**Syringe loading machine: trays to inspection line and back**

**Who needs it**
- Contract houses that inspect prefilled glass syringes. Operators now empty and refill the trays by hand, which breaks glass and ties up two people.
- The machine takes full trays from a stack, feeds the syringes to the inspection line, and puts the returning ones into the emptied trays.

**Goals**
- 5,000 syringes an hour, with one operator.
- At least 1,600 syringes in a full stack. The stack weighs up to 25 kg. A row of 20 weighs about 0.1 kg; whatever carries one is to be rated for 0.3 kg.
- Nobody lifts more than 12 kg at once. Operators arrive with both hands full.
- No syringe falls at an emergency stop.

**It must fit**
- Syringes: 1 ml long, ISO 11040-4, barrel 8.15 mm, flange 13.8 to 14.05 mm, 80 mm long with shield.
- Trays: 312 x 296 x 20 mm, two beds 160 mm apart, each with 20 syringes at 14.25 mm pitch. A trough 22 mm wide and 17 mm deep runs along each side of the top.
- Line infeed: syringes lying, 1,430 mm above the floor, 890 mm left of the machine's centre, 600 mm behind its front; 1 m/s at most.
- Line return: syringes hanging by the flange at 1,820 mm, from the rear, 470 mm right of centre.

**Limits**
- 1,900 wide, 2,600 deep, 2,700 mm high with doors shut; 1,300 kg.
- 400 V three-phase, 3 kW; air at 6 bar.
- Dry indoor room, wiped down daily.
- Safety distances to ISO 13855 and ISO 13857.
- Drives, bearings and sensors from catalogues, since customers' own fitters service the machine.

**Volume, cost and maker**
- Six machines a year, at €120,000 each for parts and shop time.
- The maker is a special-machine builder with its own sheet-metal and machine shop. Nothing may need its own mould or die, and two fitters build each machine.

# The design

**What the rate and the stack ask for**

At 5,000 an hour, a tray of 40 may take 28.8 s. I plan for 50 trays, or 2,000 syringes, in a stack 1,000 mm high. At 25 kg that is 0.5 kg a tray. The lift then carries 245 N, and a head carries 0.3 kg, or 2.9 N.

**Two stacks, and one tray crossing between them**

Full trays rise in the left bay. A shuttle slides the top tray 810 mm to the right, where it sinks onto the refilled stack. Trays cross at 1,660 mm, and the heads and hoses above bring the guard to 2,445 mm.

A six-axis arm could serve both stacks, but it would have to reach 1 m down into each bay and still need a tray handler. A single bay would have to store emptied trays above full ones until their syringes return.

Two heads hang from one beam. The left one empties trays and the right one fills them. Separate strokes would let them work out of step, but would need a second rail, cylinder and lock. The cost aim decides for one beam, and the time allows it. Per tray:

- tray sinks, shuttle returns, next tray rises: 2 + 3.2 + 2 = 7.2 s
- six beam strokes, each down and up: 6 x 0.67 = 4 s
- two row exchanges: 2 x 2.2 = 4.4 s
- tilts 2.5 s, the rest of the crossing 1.2 s, valves about 1.2 s

That is about 21 s, or 6,900 an hour before acceleration.

**Lifting 25 kg, loading 9.5 kg**

A 20 mm screw of 5 mm lead would have to turn at 1,800 rpm for 150 mm/s, over 1.4 m without support; on plain end bearings it whirls at about 1,200 rpm. A T10 toothed belt has no such limit. The fork runs on two 25 mm hardened shafts. With its own 4.5 kg it needs 29.5 x 9.81 = 289 N. The 0.12 kW worm-geared motor gives 0.41 N m x 40 x 0.64 / 0.0255 m = 410 N, and its brake holds the load.

Each tine is 12 x 16 mm stainless steel. Half the stack acts about 140 mm from its heel, which gives some 40 MPa.

Nobody should lift the whole stack, so two pairs of retractable pegs make shelves above the fork. Portions of 19, 19 and 12 trays fit on the left and of 18, 19 and 13 on the right, and the heaviest is 9.5 kg. The topmost one on the left reaches 1,642 mm, above the doors' lower edge at 1,523 mm, so it goes in on the fork and is lifted onto its pegs. The pegs are 14 mm square and lie in the trays' 17 mm troughs, with 1.5 mm above and below. To join two portions, the lower one rises round the pegs and takes the upper one's weight before they draw back. If 250 N lands on one pair, each peg sees 125 N x 213 mm / 457 mm³ = 58 MPa.

**Gripping twenty barrels 6 mm apart**

Neighbouring barrels leave 14.25 - 8.15 = 6.1 mm, which is tight for twenty pairs of fingers. Suction needs only the top of the barrel. A foam pad has 20 slots of 3 x 24 mm. At 0.2 bar each holds 70 mm² x 0.02 N/mm² = 1.4 N, so a row is held with 28 N against 2.9 N. A steel comb holds the tray down while the row comes free.

The head then tilts 90° and the syringes hang upright. The beam lowers the acetal row bar into a gap in the rail, where the bar itself becomes the inner lip of the slot. No second gripper is needed.

Each tilt has a 200 W servo, a 15:1 gearbox and 28:56 gears. It gives 16 N m against an estimated 10. The beam with both heads weighs about 28 kg, or 275 N; a 32 mm air cylinder gives 804 mm² x 0.6 N/mm² = 482 N.

**Hanging syringes out, lying syringes on**

The rails' slot is 8.6 mm wide, so barrels pass and 13.8 mm flanges rest on both lips. A pusher and a soft-backed belt take the row to a wheel whose axis stands at 45°. A syringe that hangs at its front lies level at its top. Its 18 pockets at 70°/s pass 3.5 syringes a second. Its torque limit of 2 N m is 28 N at the rim's 72 mm radius.

The chute drops 461 mm. On a flat bed a rolling barrel would leave at √(4/3 x 9.81 x 0.461) = 2.5 m/s. Dips in the bed and a toothed strip above make a zigzag that takes speed at every bend.

Returning syringes queue with uneven gaps. A feed screw with a lead of 14.25 mm spaces them to the cups, and a small presser seats them.

**Open bays, guarded without doors**

An interlocked door in front of each bay is simple, but an operator carrying trays has no hand for it. Each bay gets a light curtain of 14 mm resolution instead. A tall part crosses in front of the fork. A short part spans a 328 mm throat below the heads, between two plates that roof the space beside the stack.

For the row bars the stopping time is estimated at 74 ms, so ISO 13855 asks for 2,000 mm/s x 0.074 s = 148 mm; there are 163. The time must be measured, and may be 81 ms at most. Long moves of forks and pegs also need two buttons held, 370 mm apart under the panel. Alone, a fork creeps at 10 mm/s.

**Plates and screws instead of a welded frame**

A welded frame would need straightening and large-bed milling. Here flat plates are laser-cut, drilled in jigs and screwed edge to face, which suits six a year and the cost aim. Base plate and deck are 20 mm stainless steel. Bulkhead and side walls are 15 mm anodised aluminium; in steel they would add about 280 kg and break the mass limit.

Posts and the heads' shafts are turned. Parts that touch glass are mostly acetal, laser-cut, milled or turned; the rails are stainless steel with polished edges. Two awkward shapes, the flange keeper and the wheel's tongue, are printed in PA12, since a mould is ruled out. The guard is 8 mm polycarbonate on stainless posts.

**Cabinet, cables and vacuum**

The electrical cabinet stands behind the left side. Set against the right wall it would add 400 mm and exceed the width. Cables enter the base through a 90 mm hole, rise in tubes through the belts' loops, and arch freely to the beam for its 100 mm stroke. A side-channel blower in the base supplies both heads through 32 mm hoses.

**Building and reaching it**

Lifts and pegs go onto the bulkhead while the sides are open. Walls, deck, table and transfer follow, then rails, wheel and beam, and the guard last. The heads are built on the bench and set to their rails with a gauge. For two fitters, base plate (about 180 kg) and deck (140 kg) need a hoist. Side hatches and a rear hatch open the way to blower, valves and lift motors.

**Check against the brief**

- 5,000 an hour with one operator: to be tested; 6,900 from axis speeds leaves 390 s a stack for acceleration and stack changes. Twice the target is out of reach with one shuttle and one beam.
- 1,600 syringes a stack: met, 2,000.
- 25 kg stack, 0.3 kg row: met, 410 N against 289 and 28 N against 2.9, or 19 N at the last cup's two thirds of the vacuum.
- 12 kg by hand: met, 9.5 kg. Hands full: met, no bay has a door.
- Nothing falls at an emergency stop: to be tested. The blower keeps running, the vacuum valves are open without current, and brakes and rod lock close. If the mains fail, the vacuum dies and a held row can drop. The buyer must be asked whether it may; if not, the blower needs a backup supply.
- Syringes and trays: met, 8.15 mm in 8.6 mm slots, 312 mm in guides 314 to 318 mm wide. Line return: met, at 470 and 1,820 mm. Infeed: the chute's bed ends 7 mm above the line, a drop to be tested with glass. Another syringe size needs other bars, combs, rails, screw and wheel.
- 1 m/s at the infeed: to be tested with real glass.
- Size: met, about 1,670 x 2,330 x 2,445 mm over chute, panel and mains cable, of 1,900 x 2,600 x 2,700.
- Mass: met, 1,100 kg planned; the parts add up to nearer 1,170, of 1,300.
- 3 kW: not shown yet; blower 0.7, lifts 0.24, servos 1.0 and 24 V supply 0.48 make 2.4 kW of rated output. Lifts and shuttle run in turn, which leaves 0.8 kW for losses; these must be added up from data sheets. Air at 6 bar: met, the beam needs 3.4.
- Daily wiping: met outside, mostly with stainless steel, anodised aluminium and plastics. The guide rails inside the guard are blackened steel and must be kept dry. If the buyer wipes there too, they must become stainless.
- ISO 13855 and 13857: to be tested for heads and shuttle; reach through the guard's openings has yet to be worked out. Missed by distance alone at the tips of forks and pegs, which lie 6 mm behind the rays; a hand can also stand in a stack's shadow. Two-hand control and creep speed cover this, but a fork's force is not limited. Before release, each lift must get a safety-rated load cell that stops the fork and backs it off before a caught hand is crushed; its limit has to be worked out and tested, and the two cells add to the cost. The model doesn't have these load cells yet.
- Catalogue drives, bearings and sensors: met.
- No moulds or dies: met.
- €120,000: not costed; parts and hours must be priced before release. The shared beam, the air cylinders and the screwed plates serve it.

The last four or five syringes of a batch have no queue behind them and could be nipped at the wheel. It stops, and they are taken out by hand, to which the buyer has yet to agree.

design.py (build123d, millimetres) builds the pieces and their assembly, and ends with product, the parts list, where each made piece names the folder of its shop programs. Its other words: bodies: what moves as one, the first standing still; joins: how the copies of a body hold; joints: a tree, each at 0 in the pose drawn; stops: copies that meet at the end of a range; couples: gears, screws, belts and cables; cables: drawn only; order: each copy with the way it comes from, and how far; show: about six seconds of the product at work; carries: the load of its use; yearly: how many are made in a year; spec: the ratings, loads, sizes and flows of such a product; drives: what moves each axis; tools: tool points with their payload. Part 1 of 7:

FILE: design.py
"""The left lift raises trays. The left head sucks a row of 20 syringes out, turns it upright and sinks into a gap
in the outfeed rail, where its own bar is the inner lip; the pusher slides the row off, and a belt and a 45 degree
wheel lay it into the chute. The shuttle slides the emptied tray across, a feed screw spaces the returning syringes
before the right head, a presser seats them in its cups, the head refills the tray, and the right lift stacks it."""

import math
from collections import defaultdict, namedtuple
from contextlib import contextmanager

from build123d import *


ROOT_HALF = math.sqrt(0.5)

# ---- Frame
HALF, DEPTH = 750, 880
SKIN, STRIP, WALL, PLATE = 2, 3, 15, 20
EDGE_BREAK = 0.3  # on cut edges that lie open to the hand: flat pieces get it on the router, bent ones and the rear skin by brushing
Z_BASE, WALL_H = 220, 1235
Z_FLOOR = Z_BASE + PLATE
Z_UNDER = Z_FLOOR + WALL_H
Z_DECK = Z_UNDER + PLATE
INNER, REAR = HALF - SKIN, DEPTH - SKIN
SIDE_X, COLUMN_X = INNER - WALL / 2, 112.5
BAY_X, BAY_HALF, Z_HORN = 405, 245, 1650
BULK_Y = 345
ROOM_Y = BULK_Y + WALL
STILE_W, STILE_Y = 80, REAR - WALL / 2
LEDGE_Y, LEDGE_IN, LEDGE_OUT, CENTRE_LEDGE, DECK_REAR = -110, 690, 765, 125, 920
LEG_X, LEG_YS, LEG_H = 678, (55, 825), 165
LEG = [(58, 0), (60, 1), (60, LEG_H - 1), (58, LEG_H)]
STRIP_SCREW_ZS = [273 + 379 * k for k in range(4)]
COVER_HALF, COVER_SCREW_X, Z_ARM = 103, 80, 962
BAR_H, BAR_ZS, BAR_SCREW_Z, BAR_END_SCREW_Z = 100, (330, Z_ARM, 1380), 35, 42
COVER_GROUP_Z, COVER_GROUP, COVER_EDGE_SCREW = 1357, (18, 10), (95, 1410)  # the upper cover's two groups of four screws, and the one at each edge
HATCH_Y, HATCH_W, HATCH_Z, HATCH_H = 485, 200, 905, 870
GLAND_Y, GLAND_Z = 440, 1275
REAR_HATCH_HALF, REAR_HATCH_ZS, REAR_HATCH_LAP = 340, (300, 1440), 30
TRUNK_X, TRUNK_Z, TRUNK_D = -650, 1050, 90

# ---- The user's syringes, 1 ml long to ISO 11040-4: barrel 8.15 x 54, flange 13.8, 14.05 at most. Other sizes take their own bars, combs, rails, screw and wheel
BARREL, SYRINGE_L, SYRINGE_MIDDLE = 8.15, 80, 36  # from the flange to the end of the needle shield, and to the centre of mass

# ---- The user's trays have two sunk beds of 20 syringes, each with a flange groove at both ends, so that a row lies in it either way round
TRAY_W, TRAY_H, BED_PITCH = 312, 20, 160  # the barrels' tops lie 17 above the flat underside
TROUGH_DEPTH = 17  # a trough 22 wide runs along each side of the top, open at both ends, so that a peg lies between two stacked trays
TRAY_FRONT, TRAY_REAR = -42, 255  # the faces that guide a tray 296 deep
SIDE_PLAY, FINGER_PLAY = {"left": 1, "right": 3}, 2  # it passes from the left guides to the fingers to the right guides, each wider than the last

# ---- Bays and lifts; x from the middle of a bay, the fork's heights from the top of its tines
Z_TRAY = 1660
LIFT_TRAVEL = 1250
FORK_Z = {"left": 610, "right": 410}
TIP_Y = 25
TINE_X, TINE_T, TINE_H, TINE_BEVEL, HEEL_H = 124, 12, 16, 3, 40
CHANNEL_HALF, CHANNEL_Y, CHANNEL_SCREW_X = 115, 267, 82
CHANNEL_LIP, CHANNEL_TOP = CHANNEL_Y - TRAY_REAR, Z_TRAY - 4
RUNNER_X, RUNNER_W, RUNNER_L = 105, 12, 100
WINDOW_HALF, WINDOW_H, WINDOW_SCREW_XS = 68, 125, (7, 20)  # in the foot of the left back channel
LINER_Y, Z_LINER, LINER_TOP, LINER_FOOT = 120, 335, 1625, 20
GUIDE_X, GUIDE_DEPTH, GUIDE_SCREW_X, GUIDE_SCREW_ZS = 158, 87, 214, (535, 950, 1360)
CARRIAGE_Y, CARRIAGE_T = 272, 12
UNIT_Y = CARRIAGE_Y + CARRIAGE_T
SHAFT_X, SHAFT_Y, SHAFT_D, SHAFT_SOCKET = 75, UNIT_Y + 26, 25, 4
UNIT_DROP, UNIT_L, BUFFER_H = 95, 130, 10
LIFT_BELT_X, Z_LIFT_DRIVE, LIFT_SPAN, CLAMP_DROP = 200, 270, 1360, 85
SWITCH_ZS = (325, 1560)
NIP_HALF, NIP_DEPTH, NIP_FOOT, NIP_BELOW, NIP_ABOVE = 34, 55, 26, 29, 130  # the guard round a lift's drive pulley
STACK_SENSOR_X, Z_STACK_SENSOR = -146, 1620  # it looks along the troughs, and sees each tray's floor pass

# ---- Light curtains; x from the middle of a bay
# A tall one stands behind each bay's strips and looks across the bay through the liners. Behind the door's lower edge two plates narrow
# the way into the guard to a throat that the stack fills; a short curtain in cascade spans it from the door to behind the tall one
CURTAIN_W, CURTAIN_T, CURTAIN_WINDOW, RAY_PITCH, RAY_HOLE = 15, 26, 0.5, 10, 6  # a stick's face and depth, its sunk window, and the rays' holes in a liner
CURTAIN_X, CURTAIN_Y, Z_CURTAIN, CURTAIN_L = BAY_HALF + STRIP, 19, 247, 1260  # the rays pass in front of the tips of tines and pegs
RAY_ZS = [Z_CURTAIN + RAY_PITCH * (k + 0.5) for k in range(CURTAIN_L // RAY_PITCH)]
LUG, LUG_T, LUG_XS, LUG_SLOT = 20, 9, (-480, 0, 480), 9  # a tall stick's brackets, from its middle: the middle one locates it, the outer ones are slotted
THROAT_X, THROAT_FRONT, THROAT_T, THROAT_ROOM = TRAY_W / 2 + 8, -88, 6, 2  # a plate passes strip and liner with that room
THROAT_CURTAIN_L, THROAT_CURTAIN_SCREW = 120, (45, 16)  # from the stick's middle, and behind its face
THROAT_BLOCK_W, THROAT_BLOCK_H, THROAT_SCREW_YS = 20, 25, (-73, -17)
THROAT_BLOCK_X, Z_THROAT = LEDGE_IN - BAY_X + THROAT_BLOCK_W / 2, Z_DECK + THROAT_BLOCK_H
CURTAIN_LEAD_X, CURTAIN_REAR = CURTAIN_X + CURTAIN_T / 2, CURTAIN_Y + CURTAIN_W / 2
CASCADE_Y, Z_CASCADE, GROMMET_HOLE, Z_SENDER_LEAD, Z_RECEIVER_LEAD = 65, 1495, 12, 700, 1000
FOOT_FRONT = CURTAIN_REAR + 1.5

# ---- Stack retainers; heights from the middle of the pegs
# The pegs are shelves on which a stack is loaded and unloaded in portions. They slide back instead of travelling on the belt
# To join two portions, the lower rises round the pegs until it has lifted the upper off them. To split a stack, the fork stops with a trough
# level with the pegs, they slide in, and it sinks. A sensor under each pair finds the trough.
PEG, PEG_X, PEG_L = 14, 142, 420
PEG_ZS = {"left": (1000, 1395), "right": (780, 1175)}
PEG_ROOM, PEG_LEAD, PEG_LEAD_ANGLE, PEG_SENSOR_DROP = (TROUGH_DEPTH - PEG) / 2, 2, 20, 60  # above and below a peg in its trough; the bevels of its tip
PORTION = 19  # trays on a shelf
RETAINER_STROKE, YOKE_W, YOKE_H = 300, 30, 20
YOKE_Y = TIP_Y + PEG_L
PEG_GUIDE_T, PEG_PLAY = 25, 0.3
RETAINER_HALF, RETAINER_DROP, FOOT_T, FOOT_SCREW_X = 15, 26, 4, 26

# ---- T10 belts, 25 wide, on 16-tooth pulleys; heights from the face that carries the pulley
BELT_PITCH, PULLEY_TEETH, BELT_W, BELT_FROM = 10, 16, 25, 15
PULLEY_R, BELT_TOOTH, BELT_BACK, SOFT_BACK, PULLEY_H, FLANGE_D = 24.5, 2.5, 2, 3, 42, 54
BELT_R, BELT_MID = PULLEY_R + BELT_BACK, BELT_FROM + BELT_W / 2
MM_PER_DEGREE = BELT_PITCH * PULLEY_TEETH / 360
CLAMP_TEETH, CLAMP_W, CLAMP_T, CLAMP_SCREWS = 6, 47, 5, (40, 36)  # six teeth bear 750 N
CLAMP_L = CLAMP_TEETH * BELT_PITCH
MOTOR_SHAFT, KEY, KEY_TOP = 14, 5, 9  # key 5 x 5 to DIN 6885
PILOT, SMALL_PILOT, PILOT_PLAY = (40, 3), (25, 2), 0.2  # the gearboxes' centring spigots, across and high
PILOT_SEAT = (SMALL_PILOT[0] + 0.05, SMALL_PILOT[1] + 0.2)
IDLER_ZS, IDLER_BORE, IDLER_SLOT, SLOT_WASHER_T = (14, 41), 12, (23, 15), 4
STUD = [(25, 0), (26, 0.5), (26, 5), (16, 5), (16, IDLER_ZS[0]), (IDLER_BORE - 0.03, IDLER_ZS[0]), (IDLER_BORE - 0.03, IDLER_ZS[1] - 1), (IDLER_BORE - 1, IDLER_ZS[1] - 0.5)]

# ---- Table and tray transfer
Z_TABLE = Z_TRAY - PLATE
TABLE_HALF, TABLE_FRONT, TABLE_REAR = 720, 292, 500
POST_STUD = 15
TABLE_POSTS = [(-600, 470), (100, 470), (470, 640)]
TRANSFER_TRAVEL, SHUTTLE_X, SHUTTLE_L, SHUTTLE_T, SHUTTLE_Y = 2 * BAY_X, -BAY_X, TRAY_W + 2 * FINGER_PLAY, 12, 285
SHUTTLE_SHIELD_X, SHUTTLE_SHIELD_L, SHUTTLE_SHIELD_H = -57, 200, 45
RAIL_Y, RAIL_FROM, RAIL_L, RAIL_HOLES, CARRIAGE_H, CARRIAGE_GAP = 322, -508, 1016, 120, 30, 96  # size 20 profile rail
RAIL_STOP_L, CARRIAGE_SCREWS = 16, [(a, b) for a in (-18, 18) for b in (-16, 16)]
CARRIAGE_THREAD, CARRIAGE_GRIP = 6, 7  # a size 20 block has blind holes M5 x 6; an M5 x 12 enters 5
Z_SHUTTLE = Z_TRAY + CARRIAGE_H
TRANSFER_X, TRANSFER_Y = 550, 398
SHUTTLE_REAR = TRANSFER_Y - BELT_R - SHUTTLE_T
FINGER_T, BRIDGE_T, BRIDGE_FLAT, BRIDGE_POSTS = 15, 6, 205, [(-85, 245), (85, 245)]
Z_BRIDGE = Z_TRAY - BRIDGE_T
ROOF_T, ROOF_GAP, ROOF_REAR, ROOF_FLARE, BRIDGE_FLARE, FLARE_H = 5, 0.7, 236, 26, 35, 4
FRONT_GUIDE_W, FRONT_GUIDE_H, FRONT_GUIDE_XS, FRONT_GUIDE_BEVEL, FRONT_GUIDE_MITRE = 24, TRAY_H + ROOF_GAP, (92, 565), (8, 12), 60
FRONT_GUIDE = [(-FRONT_GUIDE_W, 0), (-FRONT_GUIDE_BEVEL[0], 0), (0, FRONT_GUIDE_BEVEL[1]), (0, FRONT_GUIDE_H), (-FRONT_GUIDE_W, FRONT_GUIDE_H)]
REAR_GUIDE_HALF, REAR_GUIDE_W, REAR_GUIDE_XS = 98, 36, (-BAY_X, -105, 105, BAY_X)
ROLLER_X, ROLLER_Y, ROLLER_Z = -248, 270, Z_TRAY + TRAY_H + 40.5
ROLLER = [(76, 0), (80, 2), (80, 14), (76, 16)]
ROLLER_BORE = [(13, 0), (12, 0.5), (12, 15.5), (13, 16)]
ROLLER_AXLE = [(17, -3), (18, -2.5), (18, -0.1), (11.9, -0.1), (11.9, 16.1), (10.9, 16.6)]
BIN_X, BIN_Y = -650, 300

# ---- Upright and beam
UPRIGHT_HALF, UPRIGHT_Y, CHEEK_T, CHEEK_REAR, CHEEK_TOP = 40, -65, 10, 180, 1950
Z_BEAM_TOP, BEAM_H, BEAM_T, BEAM_HALF = 2015, 60, 30, 360
STROKE, STROKE_SPARE, STROKE_Y, STROKE_W, STROKE_H, STROKE_YOKE = 100, 10, 105, 48, 190, 12
STROKE_X = UPRIGHT_HALF - STROKE_W / 2
Z_STROKE_RAIL, STROKE_RAIL_L, STROKE_CARRIAGE_ZS, SLIDE_W, SLIDE_H = 1692, 280, (1835, 1925), 60, 210  # size 20 profile rail
SLIDE_T = -UPRIGHT_Y - PLATE - CARRIAGE_H
DOWEL_D, DOWEL_L, DOWEL_FLOAT = 6, 20, 1  # the second pin of a pair lies in a slot, and may float so far toward the first or away from it
DOWEL_SLOT = DOWEL_D + 0.05
LEG_DOWEL_X, BEAM_DOWEL_X, BEAM_DOWEL_DROP, BEAM_DOWEL_IN = 32, 20, 35, 8
DAMPER, DAMPER_X, DAMPER_Y, DAMPER_ABOVE, DAMPER_BELOW, STOP_BLOCK = 14, -20, 155, 35, 40, 30
BLOCK_W, BLOCK_L, BLOCK_H, BLOCK_BORE_Z, BLOCK_PORT_YS = 60, 215, 45, 15, (24, 160)
SPIGOT_L, HOSE_SEAT, HOSE_BORE, HOSE_D, HOSE_RIB = 60, 40, 32, 46, 10
G_HALF, PIPE_STUD, PIPE_RELIEF = 20.955, 14, (18, 3)  # G1/2 to ISO 228, screwed in with thread sealant
VALVE_W, VALVE_H, COIL_L, COIL_Z = 36, 45, 36, 25
G_QUARTER, VENT_Z, VENT_STUD = 13.157, 18, 8  # a vacuum valve's third port, G1/4 to ISO 228
SPIGOT = [(PIPE_RELIEF[0], -PIPE_STUD), (G_HALF, 1.5 - PIPE_STUD), (G_HALF, -PIPE_RELIEF[1]), (PIPE_RELIEF[0], -PIPE_RELIEF[1]), (PIPE_RELIEF[0], 0),
          (35, 0), (36, 0.5), (36, SPIGOT_L - HOSE_SEAT), (HOSE_BORE, SPIGOT_L - HOSE_SEAT), (HOSE_BORE, SPIGOT_L - 3), (30, SPIGOT_L)]
SPIGOT_BORE = [(13, -PIPE_STUD), (13, SPIGOT_L)]
HOSE_TOP = {"left": 2360, "right": 2380}

# ---- Heads; x from the tilt axis toward the syringes, z across
HEAD_X, Z_TILT, REACH = 330, 1912, 140
HEAD_TOP = Z_BEAM_TOP - Z_TILT
HANGER_T, HANGER_Y, ARM_T, ARM_HALF = 20, 245, 10, 36
SET_PLAY, HANGER_SCREW_X, HANGER_SCREW_Z, ARM_SCREW_X = 1.5, 14, HEAD_TOP - 35, 20  # a tilt unit can be shifted so far each way on the beam
MODULE, GEAR_TEETH, PINION_TEETH, GEAR_W, GEAR_Y, GEAR_HUB, BACKLASH = 1.5, 56, 28, 15, 268, 12, 0.1
GEAR_CENTRES = MODULE * (GEAR_TEETH + PINION_TEETH) / 2
SERVO_SHOULDER = GEAR_Y - HANGER_Y
UNION_Y, UNION_W, UNION_DROP = 300, 44, 24
UNION_PORT_Y, VACUUM_SWITCH_Z = UNION_Y + UNION_W / 2, 60
GEAR_HUB_D, GEAR_BORE, HANGER_BORE, STEM_YS = 36, 22, 42, (116, 190)
GEAR_KEY_W, GEAR_KEY_H, GEAR_KEY_L, GEAR_KEY_SUNK = 6, 4, 25, 2.5  # low key to DIN 6885-3, which spares the hollow shaft
GEAR_KEY_FLOOR, GEAR_KEY_Y = GEAR_BORE / 2 - GEAR_KEY_SUNK, GEAR_Y + (GEAR_W + GEAR_HUB) / 2
TILT_SHAFT = [(24, -11.5), (25.01, -11), (25.01, 0), (31, 0), (31, 2), (36, 4.5), (36, HANGER_Y - 4.5), (31, HANGER_Y - 2), (31, HANGER_Y), (25.01, HANGER_Y),
              (25.01, HANGER_Y + 12), (24, HANGER_Y + 13), (24, GEAR_Y), (GEAR_BORE - 0.02, GEAR_Y), (GEAR_BORE - 0.02, GEAR_Y + GEAR_W + GEAR_HUB),
              (19.98, UNION_Y - 3), (19.98, 311), (18, 313)]
SHAFT_CAP = [(38, -28), (40, -27), (40, -14), (31, -14), (31, -12)]
SHAFT_FLAT, FLAT_END, PORT_Y, PORT_D, SHAFT_BORE = 14, 6, 177, 10, 12.5
BEARING_SEAT, SEAL_SEAT = (46.98, 12), (32, 7)  # bearing 6005; lip seal 20 x 32 x 7 to DIN 3760
SEATS, SEAT_PITCH, ROW_Y, SLOT = 20, 14.25, (TRAY_FRONT + TRAY_REAR) / 2, 8.6
SEAT_YS = [ROW_Y + SEAT_PITCH * (k - (SEATS - 1) / 2) for k in range(SEATS)]
ROW_L, ROW_W, ROW_T, ROW_TOP = 282, 56, 12, 8  # the bar backs the whole barrel; the flanges lie on its top
SEAT_D, SEAT_DEPTH, CUP_W, CUP_L, CUP_HOLE = 10, 1.5, 3, 24, 1.5  # a cup spans the centre of mass and holds 1.4 N at 0.2 bar; a syringe weighs 0.05
PAD_T, PAD_W, PAD_L, PAD_R, PAD_SQUEEZE = 4, 30, 279, 4, 0.4
PAD_Z, PAD_GIVE = ROW_TOP - SYRINGE_MIDDLE - 2, 0.75  # barrels are pressed so far into the pad; a cup seals from 0.3
ROW_SCREWS = [(k * SEAT_PITCH, PAD_Z + z) for k in (-8, -3, 3, 8) for z in (-11.5, 11.5)]  # under the pad
MANIFOLD_T, MANIFOLD_TOP, GROOVE_W, GROOVE_DEPTH = 14, 10, 10, 9
GROOVES = [((-132, PAD_Z), (132, PAD_Z)), ((PORT_Y - ROW_Y, PAD_Z), (PORT_Y - ROW_Y, 0))]  # behind the cups, and from there to the port
GASKET_T, GASKET_GAP, GASKET_SEAT = 1, 0.8, 16  # the gasket lies in a recess round the grooves
ROW_X = REACH - SLOT / 2 - ROW_T
MANIFOLD_X = ROW_X - MANIFOLD_T
TIP_X = HEAD_X + ROW_TOP - SYRINGE_L  # where the tips of a row lie that is taken from a tray or laid into it
ROOF_FLAT = TIP_X - 10 - ROOF_FLARE  # the roof ends 10 short of them
FIRST_BED = BAY_X - BED_PITCH / 2 - TIP_X - SYRINGE_L / 2  # the shuttle's way until the first bed lies under the left head
STEM_T, STEM_BASE, STRIPPER_YS, STRIPPER_L, STRIPPER_YOKE, STRIP_STROKE = 15, 12, (32, 214), 52, 10, 20
STRIPPER_X = SHAFT_FLAT + STEM_BASE
COMB_X, COMB_Z = STRIPPER_X + STRIPPER_L, 11

# ---- Flange rails, line belts and feed screw
LINE_X, LINE_Y, LINE_T, LINE_FRONT, LINE_OUT = HEAD_X + REACH, 440, 8, -78, 542
Z_LINE = Z_TILT - STROKE + ROW_TOP - LINE_T  # the rails' top is level with that of the lowered row bars
GAP_END = ROW_Y + ROW_L / 2 + 1
LINE_OFFSET, LINE_SPAN = 33, 380  # a barrel sinks 0.5 into the belt's soft back; the outfeed bends round its pulley
DRIVE_X, DRIVE_Y = LINE_X - LINE_OFFSET, LINE_Y - LINE_OFFSET
COUNTER_W, COUNTER_H = 20, 40
RIB_X, RIB_YS, RIB_W, RIB_H = 531, (-35, 485), 15, 25
RAIL_POSTS = {"Inner outfeed rail": [(-300, 405), (-150, 405)], "Outer outfeed rail": [(-511, 402), (-485, 482), (-170, 482)],
              "Inner return rail": [(436, 490), (436, 700)], "Outer return rail": [(511, 402), (511, 482), (511, 700)]}
LEVEL_Y, LEVEL_H = TRAY_REAR - 3.5, 25  # the level sensors look down on the top tray's rear rim
FEED_D, FEED_ROOT, FEED_FLOOR, FEED_ANGLE, FEED_TURNS, FEED_DROP = 30, 21, 5.6, 60, 32, 16  # the groove's floor, and the angle between its flanks
FEED_L, FEED_LEAD_IN, FEED_END_ROOM = FEED_TURNS * SEAT_PITCH, 0.75 * SEAT_PITCH, 3  # the screw grows 1.7 in 40 K
FEED_X, FEED_Y = LINE_X + (SLOT + FEED_ROOT) / 2, SEAT_YS[0] - FEED_LEAD_IN
FEED_SCREW = [(FEED_D, 0), (FEED_D, FEED_L - 2 * SEAT_PITCH), (FEED_ROOT + 0.4, FEED_L)]
FEED_HEX, FEED_SOCKET, FEED_SLEEVE_L, FEED_BORE, FEED_BORE_L = 10, 25, 34, 8, 22
FEED_FLATS = FEED_HEX - 0.1  # the shaft's hexagon is milled to slip into the gearmotor's socket of 10
FEED_SHAFT = [(FEED_BORE - 0.03, 0), (FEED_BORE - 0.03, FEED_BORE_L - 0.5), (FEED_BORE - 1, FEED_BORE_L)]
PINS = {"Cross pin": (3, 20), "Journal pin": (FEED_BORE, 45)}  # dowels to ISO 2338
CROSS_PIN_Z, JOURNAL_FIT = SEAT_PITCH / 2, 0.1  # the journal is so much tight in the screw, and loose in the guide
PRESS, PRESSER_W, PRESSER_T, PRESSER_YOKE, PRESSER_UNIT_L, PRESSER_UNIT_H = 5, 27, 12, 8, 36, 26
PRESSER_FACE = PRESSER_UNIT_L + PRESSER_YOKE + PRESSER_W
PRESSER_X = LINE_X - SLOT / 2 + BARREL - PAD_GIVE + PRESS + PRESSER_FACE  # at the end of its stroke the barrels lie in the pad, clear of the bar's lips
COVER_X, COVER_Y, COVER_W, COVER_D, Z_COVER, COVER_H = 410, 405, 120, 80, 1837, 463
LID_SLOT = (0, -3, 84, 32)
MAST_W, MAST_T = 80, 12
RISERS, RISER_D, RISER_WALL = {"left": (-385, 402), "right": (385, 402)}, 28, 1.5
QUEUE_SPOTS = {"left": (-215, LINE_Y), "right": (LINE_X, 525)}
PUSH, PUSHER_X, PUSHER_CAP, PUSHER_SLIDER, PUSHER_H = 440, -515, 40, 80, 24  # it ends in the belt's nip

# ---- Turning wheel and chute; on the wheel, places are measured along a pocketed barrel from its flange, and outward from its axis
WHEEL_X, WHEEL_R, WHEEL_H, WHEEL_BOSS, WHEEL_SINK = -20, 70, 46, 140, 0.2  # flanges step down from the rails to the rim
HOOK_R, MOUTH_LIP_R, MOUTH_CLEAR_R, MOUTH_LIP_L = 25, 112, 130, 36  # the slot turns to meet the rim square, and the rails follow the rim
MOUTH_Y = LINE_Y + HOOK_R
KEEPER_FROM, KEEPER_TO, KEEPER_FOOT, KEEPER_SCREW_XS = -300, 8, (-20, -8), (-290, -205, -120, -45, -20)  # from the wheel's middle and the slot's
KEEPER_T, KEEPER_GAP, KEEPER_LEAD = 6, 2.5, (14, 2)
POCKETS, POCKET_D, POCKET_OUT, POCKET_RAMP = 18, 10, 0.7, 16  # a barrel sinks down a ramp of 16 degrees into its pocket
LAND, RIM_BACK, UPPER_RIM, LOWER_RIM, FENCE_OUT = 3, -9, 5, (39, 45), 4.7


def on_cone(along, out):
    """The diameter and height of such a place."""
    return 2 * (WHEEL_R + (along + out) * ROOT_HALF), (out - along) * ROOT_HALF


WHEEL_DISH, WHEEL_BACK = on_cone(0, RIM_BACK), on_cone(LOWER_RIM[1], RIM_BACK)
WHEEL = [(WHEEL_BOSS, -WHEEL_H), (WHEEL_BOSS, WHEEL_BACK[1]), WHEEL_BACK, on_cone(LOWER_RIM[1], LAND), on_cone(LOWER_RIM[0], LAND),
         (on_cone(UPPER_RIM, LAND)[0], on_cone(LOWER_RIM[0], LAND)[1]), on_cone(UPPER_RIM, LAND), on_cone(0, LAND)]
WHEEL_BORE = [(41, -WHEEL_H), (40, 0.5 - WHEEL_H), (40, WHEEL_DISH[1] - 0.5), (41, WHEEL_DISH[1]), WHEEL_DISH]
HUB_Z = -WHEEL_H - 10
HUB = [(79, HUB_Z), (80, HUB_Z + 0.5), (80, HUB_Z + 10), (39.95, HUB_Z + 10), (39.95, HUB_Z + 17), (38, HUB_Z + 18)]
HUB_BORE = [(MOTOR_SHAFT, HUB_Z), (MOTOR_SHAFT, HUB_Z + 18)]
CAP_D, CAP_RIM, CAP_H = 116, 25, 40
DISC_D, DISC_DROP, DISC_LIFT, DISC_HOLE, DISC_HOLE_DROP, DISC_FOOT, DISC_SCREW_Y = 350, 48, 31, 146, 14, (-100, -60), 406
WHEEL_CAP = [(38, -6), (39.9, -5), (39.9, 0), (CAP_D, 0), (CAP_D, CAP_RIM), (24, CAP_H, 115)]
STAND_T, STAND_W = 8, 90
FENCE_Z, FENCE_T = -1, 5
FENCE_R = WHEEL_R + FENCE_OUT / ROOT_HALF - FENCE_Z
PILLAR_R, PILLAR_ANGLES, PILLAR_D = 148, (68, 100), 16  # they stand 10 outside the circle of the syringes' tips; angles from the wheel's front
TONGUE_ALONG, TONGUE_T, TONGUE_FOOT, TONGUE_DECK = (14, 47), 6, (40, 12), -75  # a blade on each side of the syringe's centre of mass
TONGUE_TOP = [(27, -9), (0, 2), (-15, 1.5), (-35, -0.5)]  # from the axis of the topmost barrel; its crest is lower than the teeth, which push a barrel over it
TONGUE_UNDER = [(-90, -25), (-70, -15), (-30, -12), (-12, -6), (0, -5), (12, -6), (27, -11)]  # it clears the wheel by 0.5 and more
CHUTE_Y, CHUTE_W, CHUTE_H, CHUTE_L, CHUTE_SLOPE, CHUTE_TOP = 600, 180, 30, 883, 31.5, (-130, 1890)
CHUTE_STAND_X = -380
BED_T, BED_HALF, LANE_Y, LANE_W, FUNNEL_L, FUNNEL_W = 8, 85, -39, 4, 120, 32  # the flanges roll in the lane between bed and kerb
HOOD_T, HOOD_FROM, HOOD_XS = 4, 15, (60, 450, 840)
HOOD_SPOTS = [(-x, y) for x in HOOD_XS for y in (-70, 70)]
DIP_PITCH, DIP_W, DIP_DEPTH, DIP_R = 26, 25, 5, 5  # the bed's dips are flatter than the chute, so that both flanks lead downhill
DIP_XS = [-x for x in range(HOOD_XS[0], CHUTE_L, DIP_PITCH) if x not in HOOD_XS]
ZIGZAG_W, ZIGZAG_GAP, ZIGZAG_Y, ZIGZAG_LEAD = 20, 10, LANE_Y + SYRINGE_MIDDLE, 40  # a barrel passes under the strip with 1.1 to spare
HOSE_HOLE, STROKE_HOLE, PUSHER_HOLE, FEED_HOLE, WHEEL_HOLE = (220, 600), (185, 522), (-556, 461), (575, 461), (62, 675)

# ---- Guard
POST_D, POST_X, POST_FRONT, POST_REAR, POST_MID = 35, 740, -85, 895, 185
JOURNAL, RING_H, RING_ARM, RING_REACH, RING_PITCH = 20, 15, 12, 52, 384
JOURNAL_L = 2 * RING_H - 0.3  # short of its two rings, so that the stud clamps them
MAGNET_D = 24
HINGE_BUSH = (28, 25, 10)  # outside, bore, length
HINGE_PLAY = 1  # a hinge ring is so much lower than its sleeve, so that a door rests on one ring and the other two float
RING_ZS = [1579 + RING_PITCH * k for k in range(3)]
GUARD_TOP, TOP_RAIL_H, TOP_RAIL_T = 2445, 25, 10
PANE_T, PANE_GAP, Z_PANE, PANE_H = 8, 24, 1523, 887
DOOR_LEAD, COVER_LEAD, Z_LEAD = (RING_REACH, -73), 92, 1455
DISC = [(40, 0), (40, 6), (36, 8)]
DOOR_AJAR, DOOR_SWING, HANDLE_D, HANDLE_L, HANDLE_AT = 7, 206.6, 25, 915, 695
SHIELD_H, KNOB_AT, KNOB_ZS, SIGN_W, SIGN_H, Z_SIGN = 710, 100, (1603, 1882, 2110), 246, 106, 1898

# ---- Operator panel and cabinet
PANEL_W, PANEL_L, PANEL_H, PANEL_SLOPE, PANEL_SWING, PANEL_Y, Z_PANEL = 440, 370, 95, 21, -45, -302, 1303
SCREEN_X, SCREEN_W, SCREEN_L, BUTTON_X, BUTTON_YS, BUTTON_HOLE = -27, 320, 300, 175, (118, -3, -74, -136), 22.5  # 22 mm controls to IEC 60947-5-1
TWO_HAND_X, TWO_HAND_Y = 185, -30  # shrouded, under the panel's sides; ISO 13851 asks 260 between them
ARM_D, ARM_WALL, ARM_BEND, COLLAR_T, SLEEVE_D, SLEEVE_WALL, Z_SLEEVE = 60.3, 3.6, 90, 12, 70, 4.5, 1056  # the elbow's radius is 1.5 diameters
ARM_SPIGOT, ARM_SCREW_Y = 55, -52
ARM_COLLAR = [(70, 0), (70, COLLAR_T), (53, COLLAR_T), (53, COLLAR_T + ARM_SPIGOT - 1), (51, COLLAR_T + ARM_SPIGOT)]
ARM_COLLAR_BORE = [(25, 0), (25, COLLAR_T + ARM_SPIGOT)]
CABINET_W, CABINET_L, CABINET_H, Z_CABINET, CABINET_END = 400, 790, 630, 730, 6
MOUNT_X, MOUNT_T = -HALF + CABINET_W - STRIP - 20, 6

UP, DOWN, LEFT, RIGHT, FRONT, BACK = (0, 0, 1), (0, 0, -1), (-1, 0, 0), (1, 0, 0), (0, -1, 0), (0, 1, 0)
SIDES = {"left": -1, "right": 1}


# ======== Layout: where each copy lies, what screws it down, and in which order ========

CAP, BUTTON, SUNK, SET = "Cap screw", "Button screw", "Countersunk screw", "Set screw"
STANDARD = {CAP: "ISO4762", BUTTON: "ISO7380", SUNK: "ISO10642", SET: "ISO4026"}
PITCH = {3: 0.5, 4: 0.7, 5: 0.8, 6: 1, 8: 1.25, 10: 1.5, 12: 1.75, 20: 2.5}
FINE_PITCH = {DAMPER: 1.5, G_HALF: 1.814, G_QUARTER: 1.337}
PITCH.update(FINE_PITCH)
CLEARANCE = {3: 3.4, 4: 4.5, 5: 5.5, 6: 6.6, 8: 9, 10: 11, 12: 13.5}
HEAD_D = {3: 5.5, 4: 7, 5: 8.5, 6: 10, 8: 13, 10: 16, 12: 18}
SOCKET = {3: 2.5, 4: 3, 5: 4, 6: 5, 8: 6, 10: 8, 12: 10}
CLINCH, CLINCH_SIZES = "Clinch nut", {4: (5.4, 7.9), 5: (6.4, 8.7)}  # shank and body
SUNK_HEAD, WASHER_T = 2.24, 1.6
DOWEL = "Dowel pin"
# Screws on what moves go in with medium threadlocker

Screw = namedtuple("Screw", "kind d length head way through into")
Bore = namedtuple("Bore", "at way d depth through tap tap_depth sink ream")
ORIGIN = Location()
AT, BODIES, JOINS, SCREWS, SCREW_SIZES, BORES, ORDER = defaultdict(list), defaultdict(list, frame=[]), [], [], {}, defaultdict(list), [[]]
STEP_OF, PRESSED_IN = {}, {}


def point(frame, p):
    return (frame * Pos(*p)).position


def direction(frame, way):
    return point(frame, way) - frame.position


def facing(at, z, x=None):
    """A place whose z axis points along z."""
    return Location(Plane(origin=at, z_dir=z, x_dir=x))


def listed(vector):
    return [round(v, 4) for v in vector]


def place(name, places, body="frame"):
    """Adds copies of a piece to a body and gives their names."""
    names = []
    for where in places if isinstance(places, list) else [places]:
        AT[name].append(where)
        names.append(f"{name}-{len(AT[name])}")
    BODIES[body] += names
    return names


def step(names, way=UP, travel=150, **words):
    """The next step of assembly: the copies come from that side."""
    ORDER[-1].append({"put": names, **(words or {"from": listed(way), "travel": travel})})
    STEP_OF[names[0]] = ORDER[-1], ORDER[-1][-1]
    return names


def put(name, places, way=UP, travel=150, body="frame"):
    return step(place(name, places, body), way, travel)


def join(first, second, how):
    JOINS.extend([a, b, how] for a in first for b in second)


@contextmanager
def bench(group, way=UP, travel=400, **words):
    """What is put inside is built aside, then goes in as one."""
    ORDER.append([])
    yield
    steps = ORDER.pop()
    ORDER[-1].append({"group": group, "steps": steps})
    step([f"@{group}"], way, travel, **words)


def fasten(kind, d, length, heads, way, through, into, frame=ORIGIN, body="frame", beyond=()):
    """Screws driven along way from their heads' seats; the pieces named get their holes from this. beyond: their way out of a narrow room."""
    name, way = f"{kind} M{d}x{length}", direction(frame, way)
    SCREW_SIZES[name] = (kind, d, length)
    heads = [point(frame, p) for p in heads]
    SCREWS.extend(Screw(kind, d, length, head, way, through.split(", "), into.split(", ")) for head in heads)
    names = place(name, [facing(head, -way) for head in heads], body)
    return step(names, path=[listed(-way * (length + 2)), *beyond]) if beyond else step(names, -way, length + 2)


def fasten_to_sheet(kind, d, length, heads, way, through, sheet, grip, frame=ORIGIN):
    """Screws into clinch nuts, which lie grip below the heads and are pressed into the sheet before it is fitted."""
    copy, onward = f"{sheet}-{len(AT[sheet])}", direction(frame, way)
    if copy not in PRESSED_IN:
        (steps, own), PRESSED_IN[copy] = STEP_OF[copy], [{"put": [copy]}]
        steps.insert(steps.index(own), {"group": f"{copy} with nuts", "steps": PRESSED_IN[copy]})
        own["put"] = [f"@{copy} with nuts"]
    seats = [point(frame, p) + onward * grip for p in heads]
    nuts = place(f"{CLINCH} M{d}", [facing(seat, onward) for seat in seats])
    PRESSED_IN[copy].append({"put": nuts, "from": listed(onward), "travel": 5})
    join(nuts, [copy], "press")
    SCREWS.extend(Screw(CLINCH, d, 2, seat + onward, -onward, [sheet], []) for seat in seats)
    fasten(kind, d, length, heads, way, through, f"{CLINCH} M{d}", frame)


def screw_in(name, d, length, places, way, into, body="frame"):
    """Pieces that end in a threaded stud, which points down their z axis."""
    SCREWS.extend(Screw(name, d, length, where.position, direction(where, DOWN), [], into.split(", ")) for where in places)
    return put(name, places, way, length + 5, body)


def dowel(starts, way, pressed_in, other, side, body="frame"):
    """Two pins that reach along way across a joint; they come from that side. The first lies in reamed holes of both pieces, the second in a slot of the other piece."""
    holder = pressed_in.split("-")[0]
    SCREWS.extend(Screw(DOWEL, DOWEL_D, DOWEL_L, Vector(start), Vector(way), reamed, []) for start, reamed in zip(starts, ([holder, other], [holder])))
    join(put(DOWEL, [facing(start, way) for start in starts], side, 2 * DOWEL_L, body), [pressed_in], "press")


def square(half):
    return [(a, b) for a in (-half, half) for b in (-half, half)]


def fit_pulley(seat, shaft, body):
    """A keyed pulley on a gearmotor's shaft, held by a washer and a screw."""
    out = direction(seat, UP)
    pulley = put("Belt pulley", seat, out, 45, body)
    put("Retaining washer", seat * Pos(0, 0, PULLEY_H), out, 10, body)
    fasten(CAP, 6, 16, [(0, 0, PULLEY_H + WASHER_T)], DOWN, "", shaft, seat, body)
    return pulley[0]


def fit_idler(seat, thickness, body):
    """A toothed idler slips on its stud, which is clamped in a slot where the belt is tight."""
    out = direction(seat, UP)
    put("Idler stud", seat, out, 20)
    put("Slot washer", seat * Pos(0, 0, -thickness - SLOT_WASHER_T), -out, 10)
    fasten(CAP, 8, {LINE_T: 20, WALL: 30, PLATE: 35}[thickness], [(0, 0, -thickness - SLOT_WASHER_T)], UP, "", "Idler stud", seat)
    idler = step(place("Idler pulley", seat, body) + place("Idler sleeve", seat), out, 45)
    put("Retaining washer", seat * Pos(0, 0, IDLER_ZS[1]), out, 10)
    fasten(CAP, 6, 12, [(0, 0, IDLER_ZS[1] + WASHER_T)], DOWN, "", "Idler stud", seat)
    return idler[0]


def fit_clamp(back, block, body):
    """The plate that clamps a belt to its block; z points from the belt's back into the loop."""
    inward, across, (length, width) = direction(back, UP), direction(back, BACK), CLAMP_SCREWS
    clamp = step(place("Belt clamp", back, body), path=[listed(inward * 6), listed(across * 60)])
    fasten(BUTTON, 5, 20, [(a * length, b * width, BELT_BACK + BELT_TOOTH + CLAMP_T) for a, b in square(0.5)], DOWN, "Belt clamp", block, back, body)
    return clamp[0]


def stand_on_floor(walls):
    for wall, places, spots in walls:
        put(wall, places, UP, 1450)
        fasten(CAP, 8, 35, [(x, y, Z_BASE) for x, y in spots], UP, "Base plate", wall)


SENSOR_SCREWS = [(x, 0, 14) for x in (-12, 12)]
BELT_DRIVES = {}  # name: pulley, idler, belt, and the seats of the two wheels

# ---- Base plate, bulkhead and stiles; the base is built on trestles, where a driver reaches its underside
put("Base plate", Pos(0, 0, Z_BASE))
STILE_SCREW_SPOTS = [(s * BAY_X, STILE_Y) for s in (-1, 1)]
stand_on_floor([("Bulkhead", [Pos(0, BULK_Y, Z_FLOOR)], [(x, BULK_Y + WALL / 2) for x in (-680, -300, 0, 300, 680)]),
                ("Stile", [Pos(x, y, Z_FLOOR) for x, y in STILE_SCREW_SPOTS], STILE_SCREW_SPOTS)])

# ---- Lifts
BAYS = {side: Pos(s * BAY_X, 0, 0) for side, s in SIDES.items()}
SHAFT_SPOTS = [(s * BAY_X + x, SHAFT_Y) for s in (-1, 1) for x in (-SHAFT_X, SHAFT_X)]
LIFT_CLAMPS, STACK_SENSORS = {}, {}  # of a bay's sensors, the first is under the table and the others are under the pegs

for side, bay in BAYS.items():
    fork, pulley_body = f"{side} fork", f"{side} lift pulley"
    seat = bay * facing((LIFT_BELT_X, BULK_Y, Z_LIFT_DRIVE), FRONT, UP)
    top, level = seat * Pos(LIFT_SPAN, 0, 0), bay * Pos(0, 0, FORK_Z[side])
    step(place("Lift gearmotor", seat * Pos(0, 0, -WALL)) + place("Lift gearmotor shaft", seat * Pos(0, 0, -WALL), pulley_body), BACK, 70)
    fasten(SUNK, 6, 25, [(a, b, 0) for a, b in square(21)], DOWN, "Bulkhead", "Lift gearmotor", seat)
    pulley = fit_pulley(seat, "Lift gearmotor shaft", pulley_body)
    put("Lift switch", [bay * facing((0, BULK_Y, z), FRONT, RIGHT) for z in SWITCH_ZS], FRONT, 60)
    fasten(CAP, 5, 25, [(x, ROOM_Y, z - 15) for z in SWITCH_ZS for x in (-14, 14)], FRONT, "Bulkhead", "Lift switch", bay)
    STACK_SENSORS[side] = [bay * facing((STACK_SENSOR_X, BULK_Y, z), FRONT, RIGHT) for z in (Z_STACK_SENSOR, *(z - PEG_SENSOR_DROP for z in PEG_ZS[side]))]
    for sensor in STACK_SENSORS[side]:
        put("Photo sensor", sensor, FRONT, 40)
        fasten(CAP, 4, 20, SENSOR_SCREWS, DOWN, "Photo sensor", "Bulkhead", sensor)
    for k, z in enumerate(PEG_ZS[side]):
        retainer, stage = f"{side} retainer {k + 1}", bay * Pos(0, 0, z)
        step(place("Retainer cylinder", stage * Pos(0, ROOM_Y, -YOKE_H / 2)) + place("Retainer slider", stage * Pos(0, YOKE_Y + YOKE_W / 2, -YOKE_H / 2), retainer), path=[[120, 0, 0], [0, 600, 0]])
        for y, way, wall in ((ROOM_Y + FOOT_T, FRONT, "Bulkhead"), (REAR - WALL - FOOT_T, BACK, "Stile")):  # reached through the rear hatch
            fasten(CAP, 5, 12, [(x, y, -YOKE_H / 2 - RETAINER_DROP) for x in (-FOOT_SCREW_X, FOOT_SCREW_X)], way, "Retainer cylinder", wall, stage)
        put("Retainer yoke", stage * Pos(0, YOKE_Y, 0), UP, 40, retainer)
        fasten(CAP, 6, 30, [(x, YOKE_Y + YOKE_W / 2, YOKE_H / 2) for x in (-13, 13)], DOWN, "Retainer yoke", "Retainer slider", stage, retainer)
    shafts = put("Lift shaft", [bay * Pos(x, SHAFT_Y, Z_FLOOR - SHAFT_SOCKET) for x in (-SHAFT_X, SHAFT_X)], UP, 1450)
    fasten(CAP, 10, 40, [(x, SHAFT_Y, Z_BASE) for x in (-SHAFT_X, SHAFT_X)], UP, "Base plate", "Lift shaft", bay)
    lower = put("Lift buffer", [bay * Pos(x, SHAFT_Y, Z_FLOOR) for x in (-SHAFT_X, SHAFT_X)], UP, 1450)
    with bench(fork, UP, 1450):
        put("Carriage plate", level * Pos(0, CARRIAGE_Y, 0), body=fork)
        put("Ball bush unit", [level * Pos(x, SHAFT_Y, -UNIT_DROP) for x in (-SHAFT_X, SHAFT_X)], BACK, 60, fork)
        fasten(SUNK, 8, 25, [(x + a, CARRIAGE_Y, b - UNIT_DROP) for x in (-SHAFT_X, SHAFT_X) for a in (-27, 27) for b in (-42, 42)], BACK, "Carriage plate", "Ball bush unit", level, fork)
        put("Tine", [level * Pos(x, CARRIAGE_Y, 0) for x in (-TINE_X, TINE_X)], FRONT, 30, fork)
        fasten(CAP, 6, 25, [(x, UNIT_Y, z) for x in (-TINE_X, TINE_X) for z in (-8, -30)], FRONT, "Carriage plate", "Tine", level, fork)
        put("Lift belt block", level * Pos(LIFT_BELT_X - BELT_R, UNIT_Y, -CLAMP_DROP), BACK, 60, fork)
        fasten(CAP, 5, 25, [(LIFT_BELT_X - BELT_R - WALL / 2, CARRIAGE_Y, z - CLAMP_DROP) for z in (-10, 10)], BACK, "Carriage plate", "Lift belt block", level, fork)
    upper = put("Lift buffer", [bay * Pos(x, SHAFT_Y, Z_TABLE - BUFFER_H) for x in (-SHAFT_X, SHAFT_X)], UP, 30)
    JOINS += [[buffer, shaft, "press"] for buffer, shaft in zip(lower + upper, shafts * 2)]
    idler = fit_idler(top, WALL, f"{side} lift idler")
    belt = step(place("Lift belt", seat), in_place="wound")  # an endless belt is slipped over its slackened idler
    LIFT_CLAMPS[side] = fit_clamp(level * facing((LIFT_BELT_X - BELT_R, BULK_Y - BELT_MID, -CLAMP_DROP), RIGHT, UP), "Lift belt block", fork)
    put("Pulley guard", bay * Pos(LIFT_BELT_X, BULK_Y, Z_LIFT_DRIVE), FRONT, 60)
    fasten(BUTTON, 5, 12, [(LIFT_BELT_X + NIP_HALF + NIP_FOOT - 10, BULK_Y - SKIN, Z_LIFT_DRIVE + z) for z in (-15, 95)], BACK, "Pulley guard", "Bulkhead", bay)
    BELT_DRIVES[f"{side} lift"] = (pulley, idler, belt[0], seat, top)
    for k, z in enumerate(PEG_ZS[side]):
        retainer, stage = f"{side} retainer {k + 1}", bay * Pos(0, 0, z)
        put("Peg guide", [stage * Pos(x, BULK_Y, 0) for x in (-PEG_X, PEG_X)], FRONT, 40)
        fasten(CAP, 5, 35, [(x, BULK_Y - PEG_GUIDE_T, dz) for x in (-PEG_X, PEG_X) for dz in (-20, 20)], BACK, "Peg guide", "Bulkhead", stage)
        put("Peg", [stage * Pos(x, TIP_Y, 0) for x in (-PEG_X, PEG_X)], FRONT, PEG_L + 20, retainer)
        fasten(CAP, 6, 40, [(x, YOKE_Y + YOKE_W, 0) for x in (-PEG_X, PEG_X)], FRONT, "Retainer yoke", "Peg", stage, retainer)
    put("Channel sill", bay * Pos(0, CHANNEL_Y, Z_FLOOR), FRONT, 60)
    fasten(CAP, 6, 30, [(x, CHANNEL_Y + WALL / 2, Z_BASE) for x in (-50, 50)], UP, "Base plate", "Channel sill", bay)

# ---- Side and column walls, which close the way to the belt clamps
SIDE_SCREW_SPOTS = [(s * SIDE_X, y) for s in (-1, 1) for y in (110, 300, 580, 780)]
COLUMN_SCREW_SPOTS = [(s * COLUMN_X, y) for s in (-1, 1) for y in (60, 290)]
stand_on_floor([("Column wall", [Pos(s * COLUMN_X, 0, Z_FLOOR) for s in (-1, 1)], COLUMN_SCREW_SPOTS)])
fasten(CAP, 8, 35, [(s * COLUMN_X, ROOM_Y, z) for s in (-1, 1) for z in (720, 1010, 1300)], FRONT, "Bulkhead", "Column wall")
put("Column bar", [Pos(0, STRIP, z) for z in BAR_ZS], FRONT, 40)  # the middle one carries the panel's arm
for s in (-1, 1):
    fasten(CAP, 6, 30, [(s * (COLUMN_X + WALL / 2), STRIP + PLATE / 2, z + dz) for z in BAR_ZS for dz in (-BAR_END_SCREW_Z, BAR_END_SCREW_Z)], (-s, 0, 0), "Column wall", "Column bar")
stand_on_floor([("Side wall", [Pos(s * SIDE_X, 0, Z_FLOOR) for s in (-1, 1)], SIDE_SCREW_SPOTS)])
for s in (-1, 1):
    fasten(SUNK, 8, 35, [(s * INNER, BULK_Y + WALL / 2, z) for z in (400, 860, 1400)], (-s, 0, 0), "Side wall", "Bulkhead")

# ---- Terminals, air and vacuum in the base
DEVICES = {  # width, height, depth, modules side by side
    "Terminal box": (110, 260, 80, 1), "Valve terminal": (170, 110, 70, 8), "Breakers": (144, 90, 75, 8), "Contactor": (45, 90, 90, 1), "Power supply": (70, 125, 125, 1),
    "Motor starter": (45, 125, 110, 1), "Fuse block": (54, 90, 70, 8),
    "Safety relay": (45, 100, 115, 2), "Controller": (200, 125, 120, 5), "Inverter": (75, 190, 150, 1), "Servo drive": (60, 190, 170, 1), "Terminal strip": (160, 50, 50, 26),
}
DUCT_L, DUCT_W, DUCT_PITCH, DUCT_ZS = 700, 50, 40, (660, 1445)
BLOWER_X, BLOWER_Y, MOUNT_H = HOSE_HOLE[0] - 70, HOSE_HOLE[1] + 101, 25
Z_VALVES, AIR_X, Z_AIR = 1180, 650, 1080


def fit_device(name, seat, plate, length):
    put(name, seat, direction(seat, UP), 30)
    fasten(CAP, 4, length, [(0, s * (DEVICES[name][1] / 2 + 7), STRIP) for s in (-1, 1)], DOWN, name, plate, seat)


def fit_duct(seat, plate, length):
    put("Cable duct", seat, direction(seat, UP), 600)
    fasten(BUTTON, 4, length, [(x, 0, SKIN) for x in (-300, 300)], DOWN, "Cable duct", plate, seat)


def on_bulkhead(x, z):
    return facing((x, ROOM_Y, z), BACK, LEFT)


fit_device("Terminal box", on_bulkhead(TRUNK_X, TRUNK_Z), "Bulkhead", 12)
fit_device("Valve terminal", on_bulkhead(0, Z_VALVES), "Bulkhead", 12)
for z in DUCT_ZS:
    fit_duct(on_bulkhead(0, z), "Bulkhead", 10)
put("Air unit", on_bulkhead(AIR_X, Z_AIR), BACK, 30)
fasten(CAP, 5, 12, [(x, 30, STRIP) for x in (-52, 52)], DOWN, "Air unit", "Bulkhead", on_bulkhead(AIR_X, Z_AIR))
FRAME_EARTH = Pos(-700, 500, Z_FLOOR)
screw_in("Earth stud", 6, 6, [FRAME_EARTH], UP, "Base plate")
BLOWER_FEET = [(BLOWER_X + a, BLOWER_Y + b) for a in (-95, 95) for b in (-45, 45)]
put("Rubber mount", [Pos(x, y, Z_FLOOR) for x, y in BLOWER_FEET], UP, 30)
fasten(CAP, 8, 30, [(x, y, Z_BASE) for x, y in BLOWER_FEET], UP, "Base plate", "Rubber mount")
put("Blower", Pos(BLOWER_X, BLOWER_Y, Z_FLOOR + MOUNT_H), UP, 1300)
fasten(CAP, 8, 12, [(x, y, Z_FLOOR + MOUNT_H + 4) for x, y in BLOWER_FEET], DOWN, "Blower", "Rubber mount")

# ---- Legs
LEG_SPOTS = [(s * LEG_X, y) for s in (-1, 1) for y in LEG_YS]
for k, (x, y) in enumerate(LEG_SPOTS, 1):
    with bench(f"leg {k}", (math.copysign(1, x), 0, 0), 150):
        put("Levelling foot", Pos(x, y, 0))
        put("Foot nut", Pos(x, y, Z_BASE - LEG_H - 10), UP, 70)
        put("Leg", Pos(x, y, Z_BASE - LEG_H))
fasten(SUNK, 10, 40, [(x, y, Z_FLOOR) for x, y in LEG_SPOTS], DOWN, "Base plate", "Leg")

# ---- Deck, ledge and table
put("Deck", Pos(0, 0, Z_UNDER), BACK, 1100)
fasten(SUNK, 8, 35, [(x, y, Z_DECK) for x, y in SIDE_SCREW_SPOTS + STILE_SCREW_SPOTS], DOWN, "Deck", "Side wall, Stile")
put("Centre ledge", Pos(0, 0, Z_UNDER), UP, 250)
fasten(SUNK, 8, 35, [(x, y, Z_DECK) for x, y in COLUMN_SCREW_SPOTS], DOWN, "Centre ledge", "Column wall")
screw_in("Table post", 10, POST_STUD, [Pos(x, y, Z_DECK) for x, y in TABLE_POSTS], UP, "Deck")
TRANSFER_SEAT = facing((TRANSFER_X, TRANSFER_Y, Z_TRAY), UP, LEFT)
TRANSFER_END = TRANSFER_SEAT * Pos(2 * TRANSFER_X, 0, 0)
with bench("table"):
    put("Table", Pos(0, 0, Z_TABLE))
    step(place("Transfer servo", TRANSFER_SEAT * Pos(0, 0, -PLATE)) + place("Transfer servo shaft", TRANSFER_SEAT * Pos(0, 0, -PLATE), "transfer pulley"), DOWN, 70)
    fasten(CAP, 5, 30, [(a, b, 0) for a, b in square(18.5)], DOWN, "Table", "Transfer servo", TRANSFER_SEAT)
    pulley = fit_pulley(TRANSFER_SEAT, "Transfer servo shaft", "transfer pulley")
    idler = fit_idler(TRANSFER_END, PLATE, "transfer idler")
fasten(SUNK, 8, 35, [(x, BULK_Y + WALL / 2, Z_TRAY) for x in (-660, -280, 0, 280, 660)] + [(x, y, Z_TRAY) for x, y in TABLE_POSTS], DOWN, "Table", "Bulkhead, Table post")
fasten(SUNK, 10, 40, [(x, y, Z_TRAY) for x, y in SHAFT_SPOTS], DOWN, "Table", "Lift shaft")

# ---- Tray transfer; the left head empties the beds at FIRST_BED and a bed's pitch further, the right one fills them as far short of the end


def fit_rear_guide(x, into):
    put("Rear guide", Pos(x, TRAY_REAR, Z_TRAY), UP, 20)
    fasten(SUNK, 5, 12, [(x + dx, TRAY_REAR + 25, Z_TRAY + BRIDGE_T) for dx in (-45, 45)], DOWN, "Rear guide", into)


for x in (REAR_GUIDE_XS[0], REAR_GUIDE_XS[-1]):
    fit_rear_guide(x, "Table")
SHUTTLE = Pos(SHUTTLE_X, 0, Z_SHUTTLE)
CARRIAGE_XS = (-CARRIAGE_GAP / 2, CARRIAGE_GAP / 2)
step(place("Profile rail", Pos(RAIL_FROM, RAIL_Y, Z_TRAY)) + place("Rail carriage", [Pos(SHUTTLE_X + x, RAIL_Y, Z_TRAY) for x in CARRIAGE_XS], "shuttle"))
fasten(CAP, 5, 20, [(RAIL_FROM + x, RAIL_Y, Z_TRAY + 9) for x in (8, *range(248, RAIL_L, RAIL_HOLES))], DOWN, "Profile rail", "Table")
for x in (RAIL_FROM, RAIL_FROM + RAIL_L - RAIL_STOP_L):
    put("Rail stop", Pos(x, RAIL_Y, Z_TRAY), UP, 40)
    fasten(CAP, 4, 25, [(x + RAIL_STOP_L / 2, RAIL_Y + y, Z_TRAY + 17) for y in (-16, 16)], DOWN, "Rail stop", "Table")
with bench("shuttle", UP, 100):
    put("Shuttle plate", SHUTTLE, body="shuttle")
    put("Shuttle belt block", Pos(SHUTTLE_X, SHUTTLE_REAR, Z_TRAY + BELT_MID), BACK, 20, "shuttle")
    fasten(SUNK, 5, 25, [(x, SHUTTLE_REAR + SHUTTLE_T, SHUTTLE_T / 2) for x in (-15, 15)], FRONT, "Shuttle belt block", "Shuttle plate", SHUTTLE, "shuttle")
    for s in (-1, 1):  # the tray lies between two fingers, so it stops where they stop
        put("Tray finger", Pos(SHUTTLE_X + s * (SHUTTLE_L + FINGER_T) / 2, 0, Z_TRAY), (s, 0, 0), 20, "shuttle")
        fasten(SUNK, 5, 25, [(s * (SHUTTLE_L / 2 + FINGER_T), y, SHUTTLE_T / 2) for y in (300, 345)], (-s, 0, 0), "Tray finger", "Shuttle plate", SHUTTLE, "shuttle")
    put("Shuttle shield", SHUTTLE * Pos(SHUTTLE_SHIELD_X, SHUTTLE_Y, 0), FRONT, 20, "shuttle")
    fasten(BUTTON, 5, 12, [(SHUTTLE_SHIELD_X + x, SHUTTLE_Y - STRIP, SHUTTLE_T / 2) for x in (-48, 48)], BACK, "Shuttle shield", "Shuttle plate", SHUTTLE, "shuttle")
fasten(CAP, 5, 12, [(x + a, RAIL_Y + b, CARRIAGE_GRIP) for x in CARRIAGE_XS for a, b in CARRIAGE_SCREWS], DOWN, "Shuttle plate", "Rail carriage", SHUTTLE, "shuttle")
belt = step(place("Transfer belt", TRANSFER_SEAT), in_place="wound")
TRANSFER_CLAMP = fit_clamp(facing((SHUTTLE_X, TRANSFER_Y - BELT_R, Z_TRAY + BELT_MID), BACK, LEFT), "Shuttle belt block", "shuttle")
BELT_DRIVES["transfer"] = (pulley, idler, belt[0], TRANSFER_SEAT, TRANSFER_END)
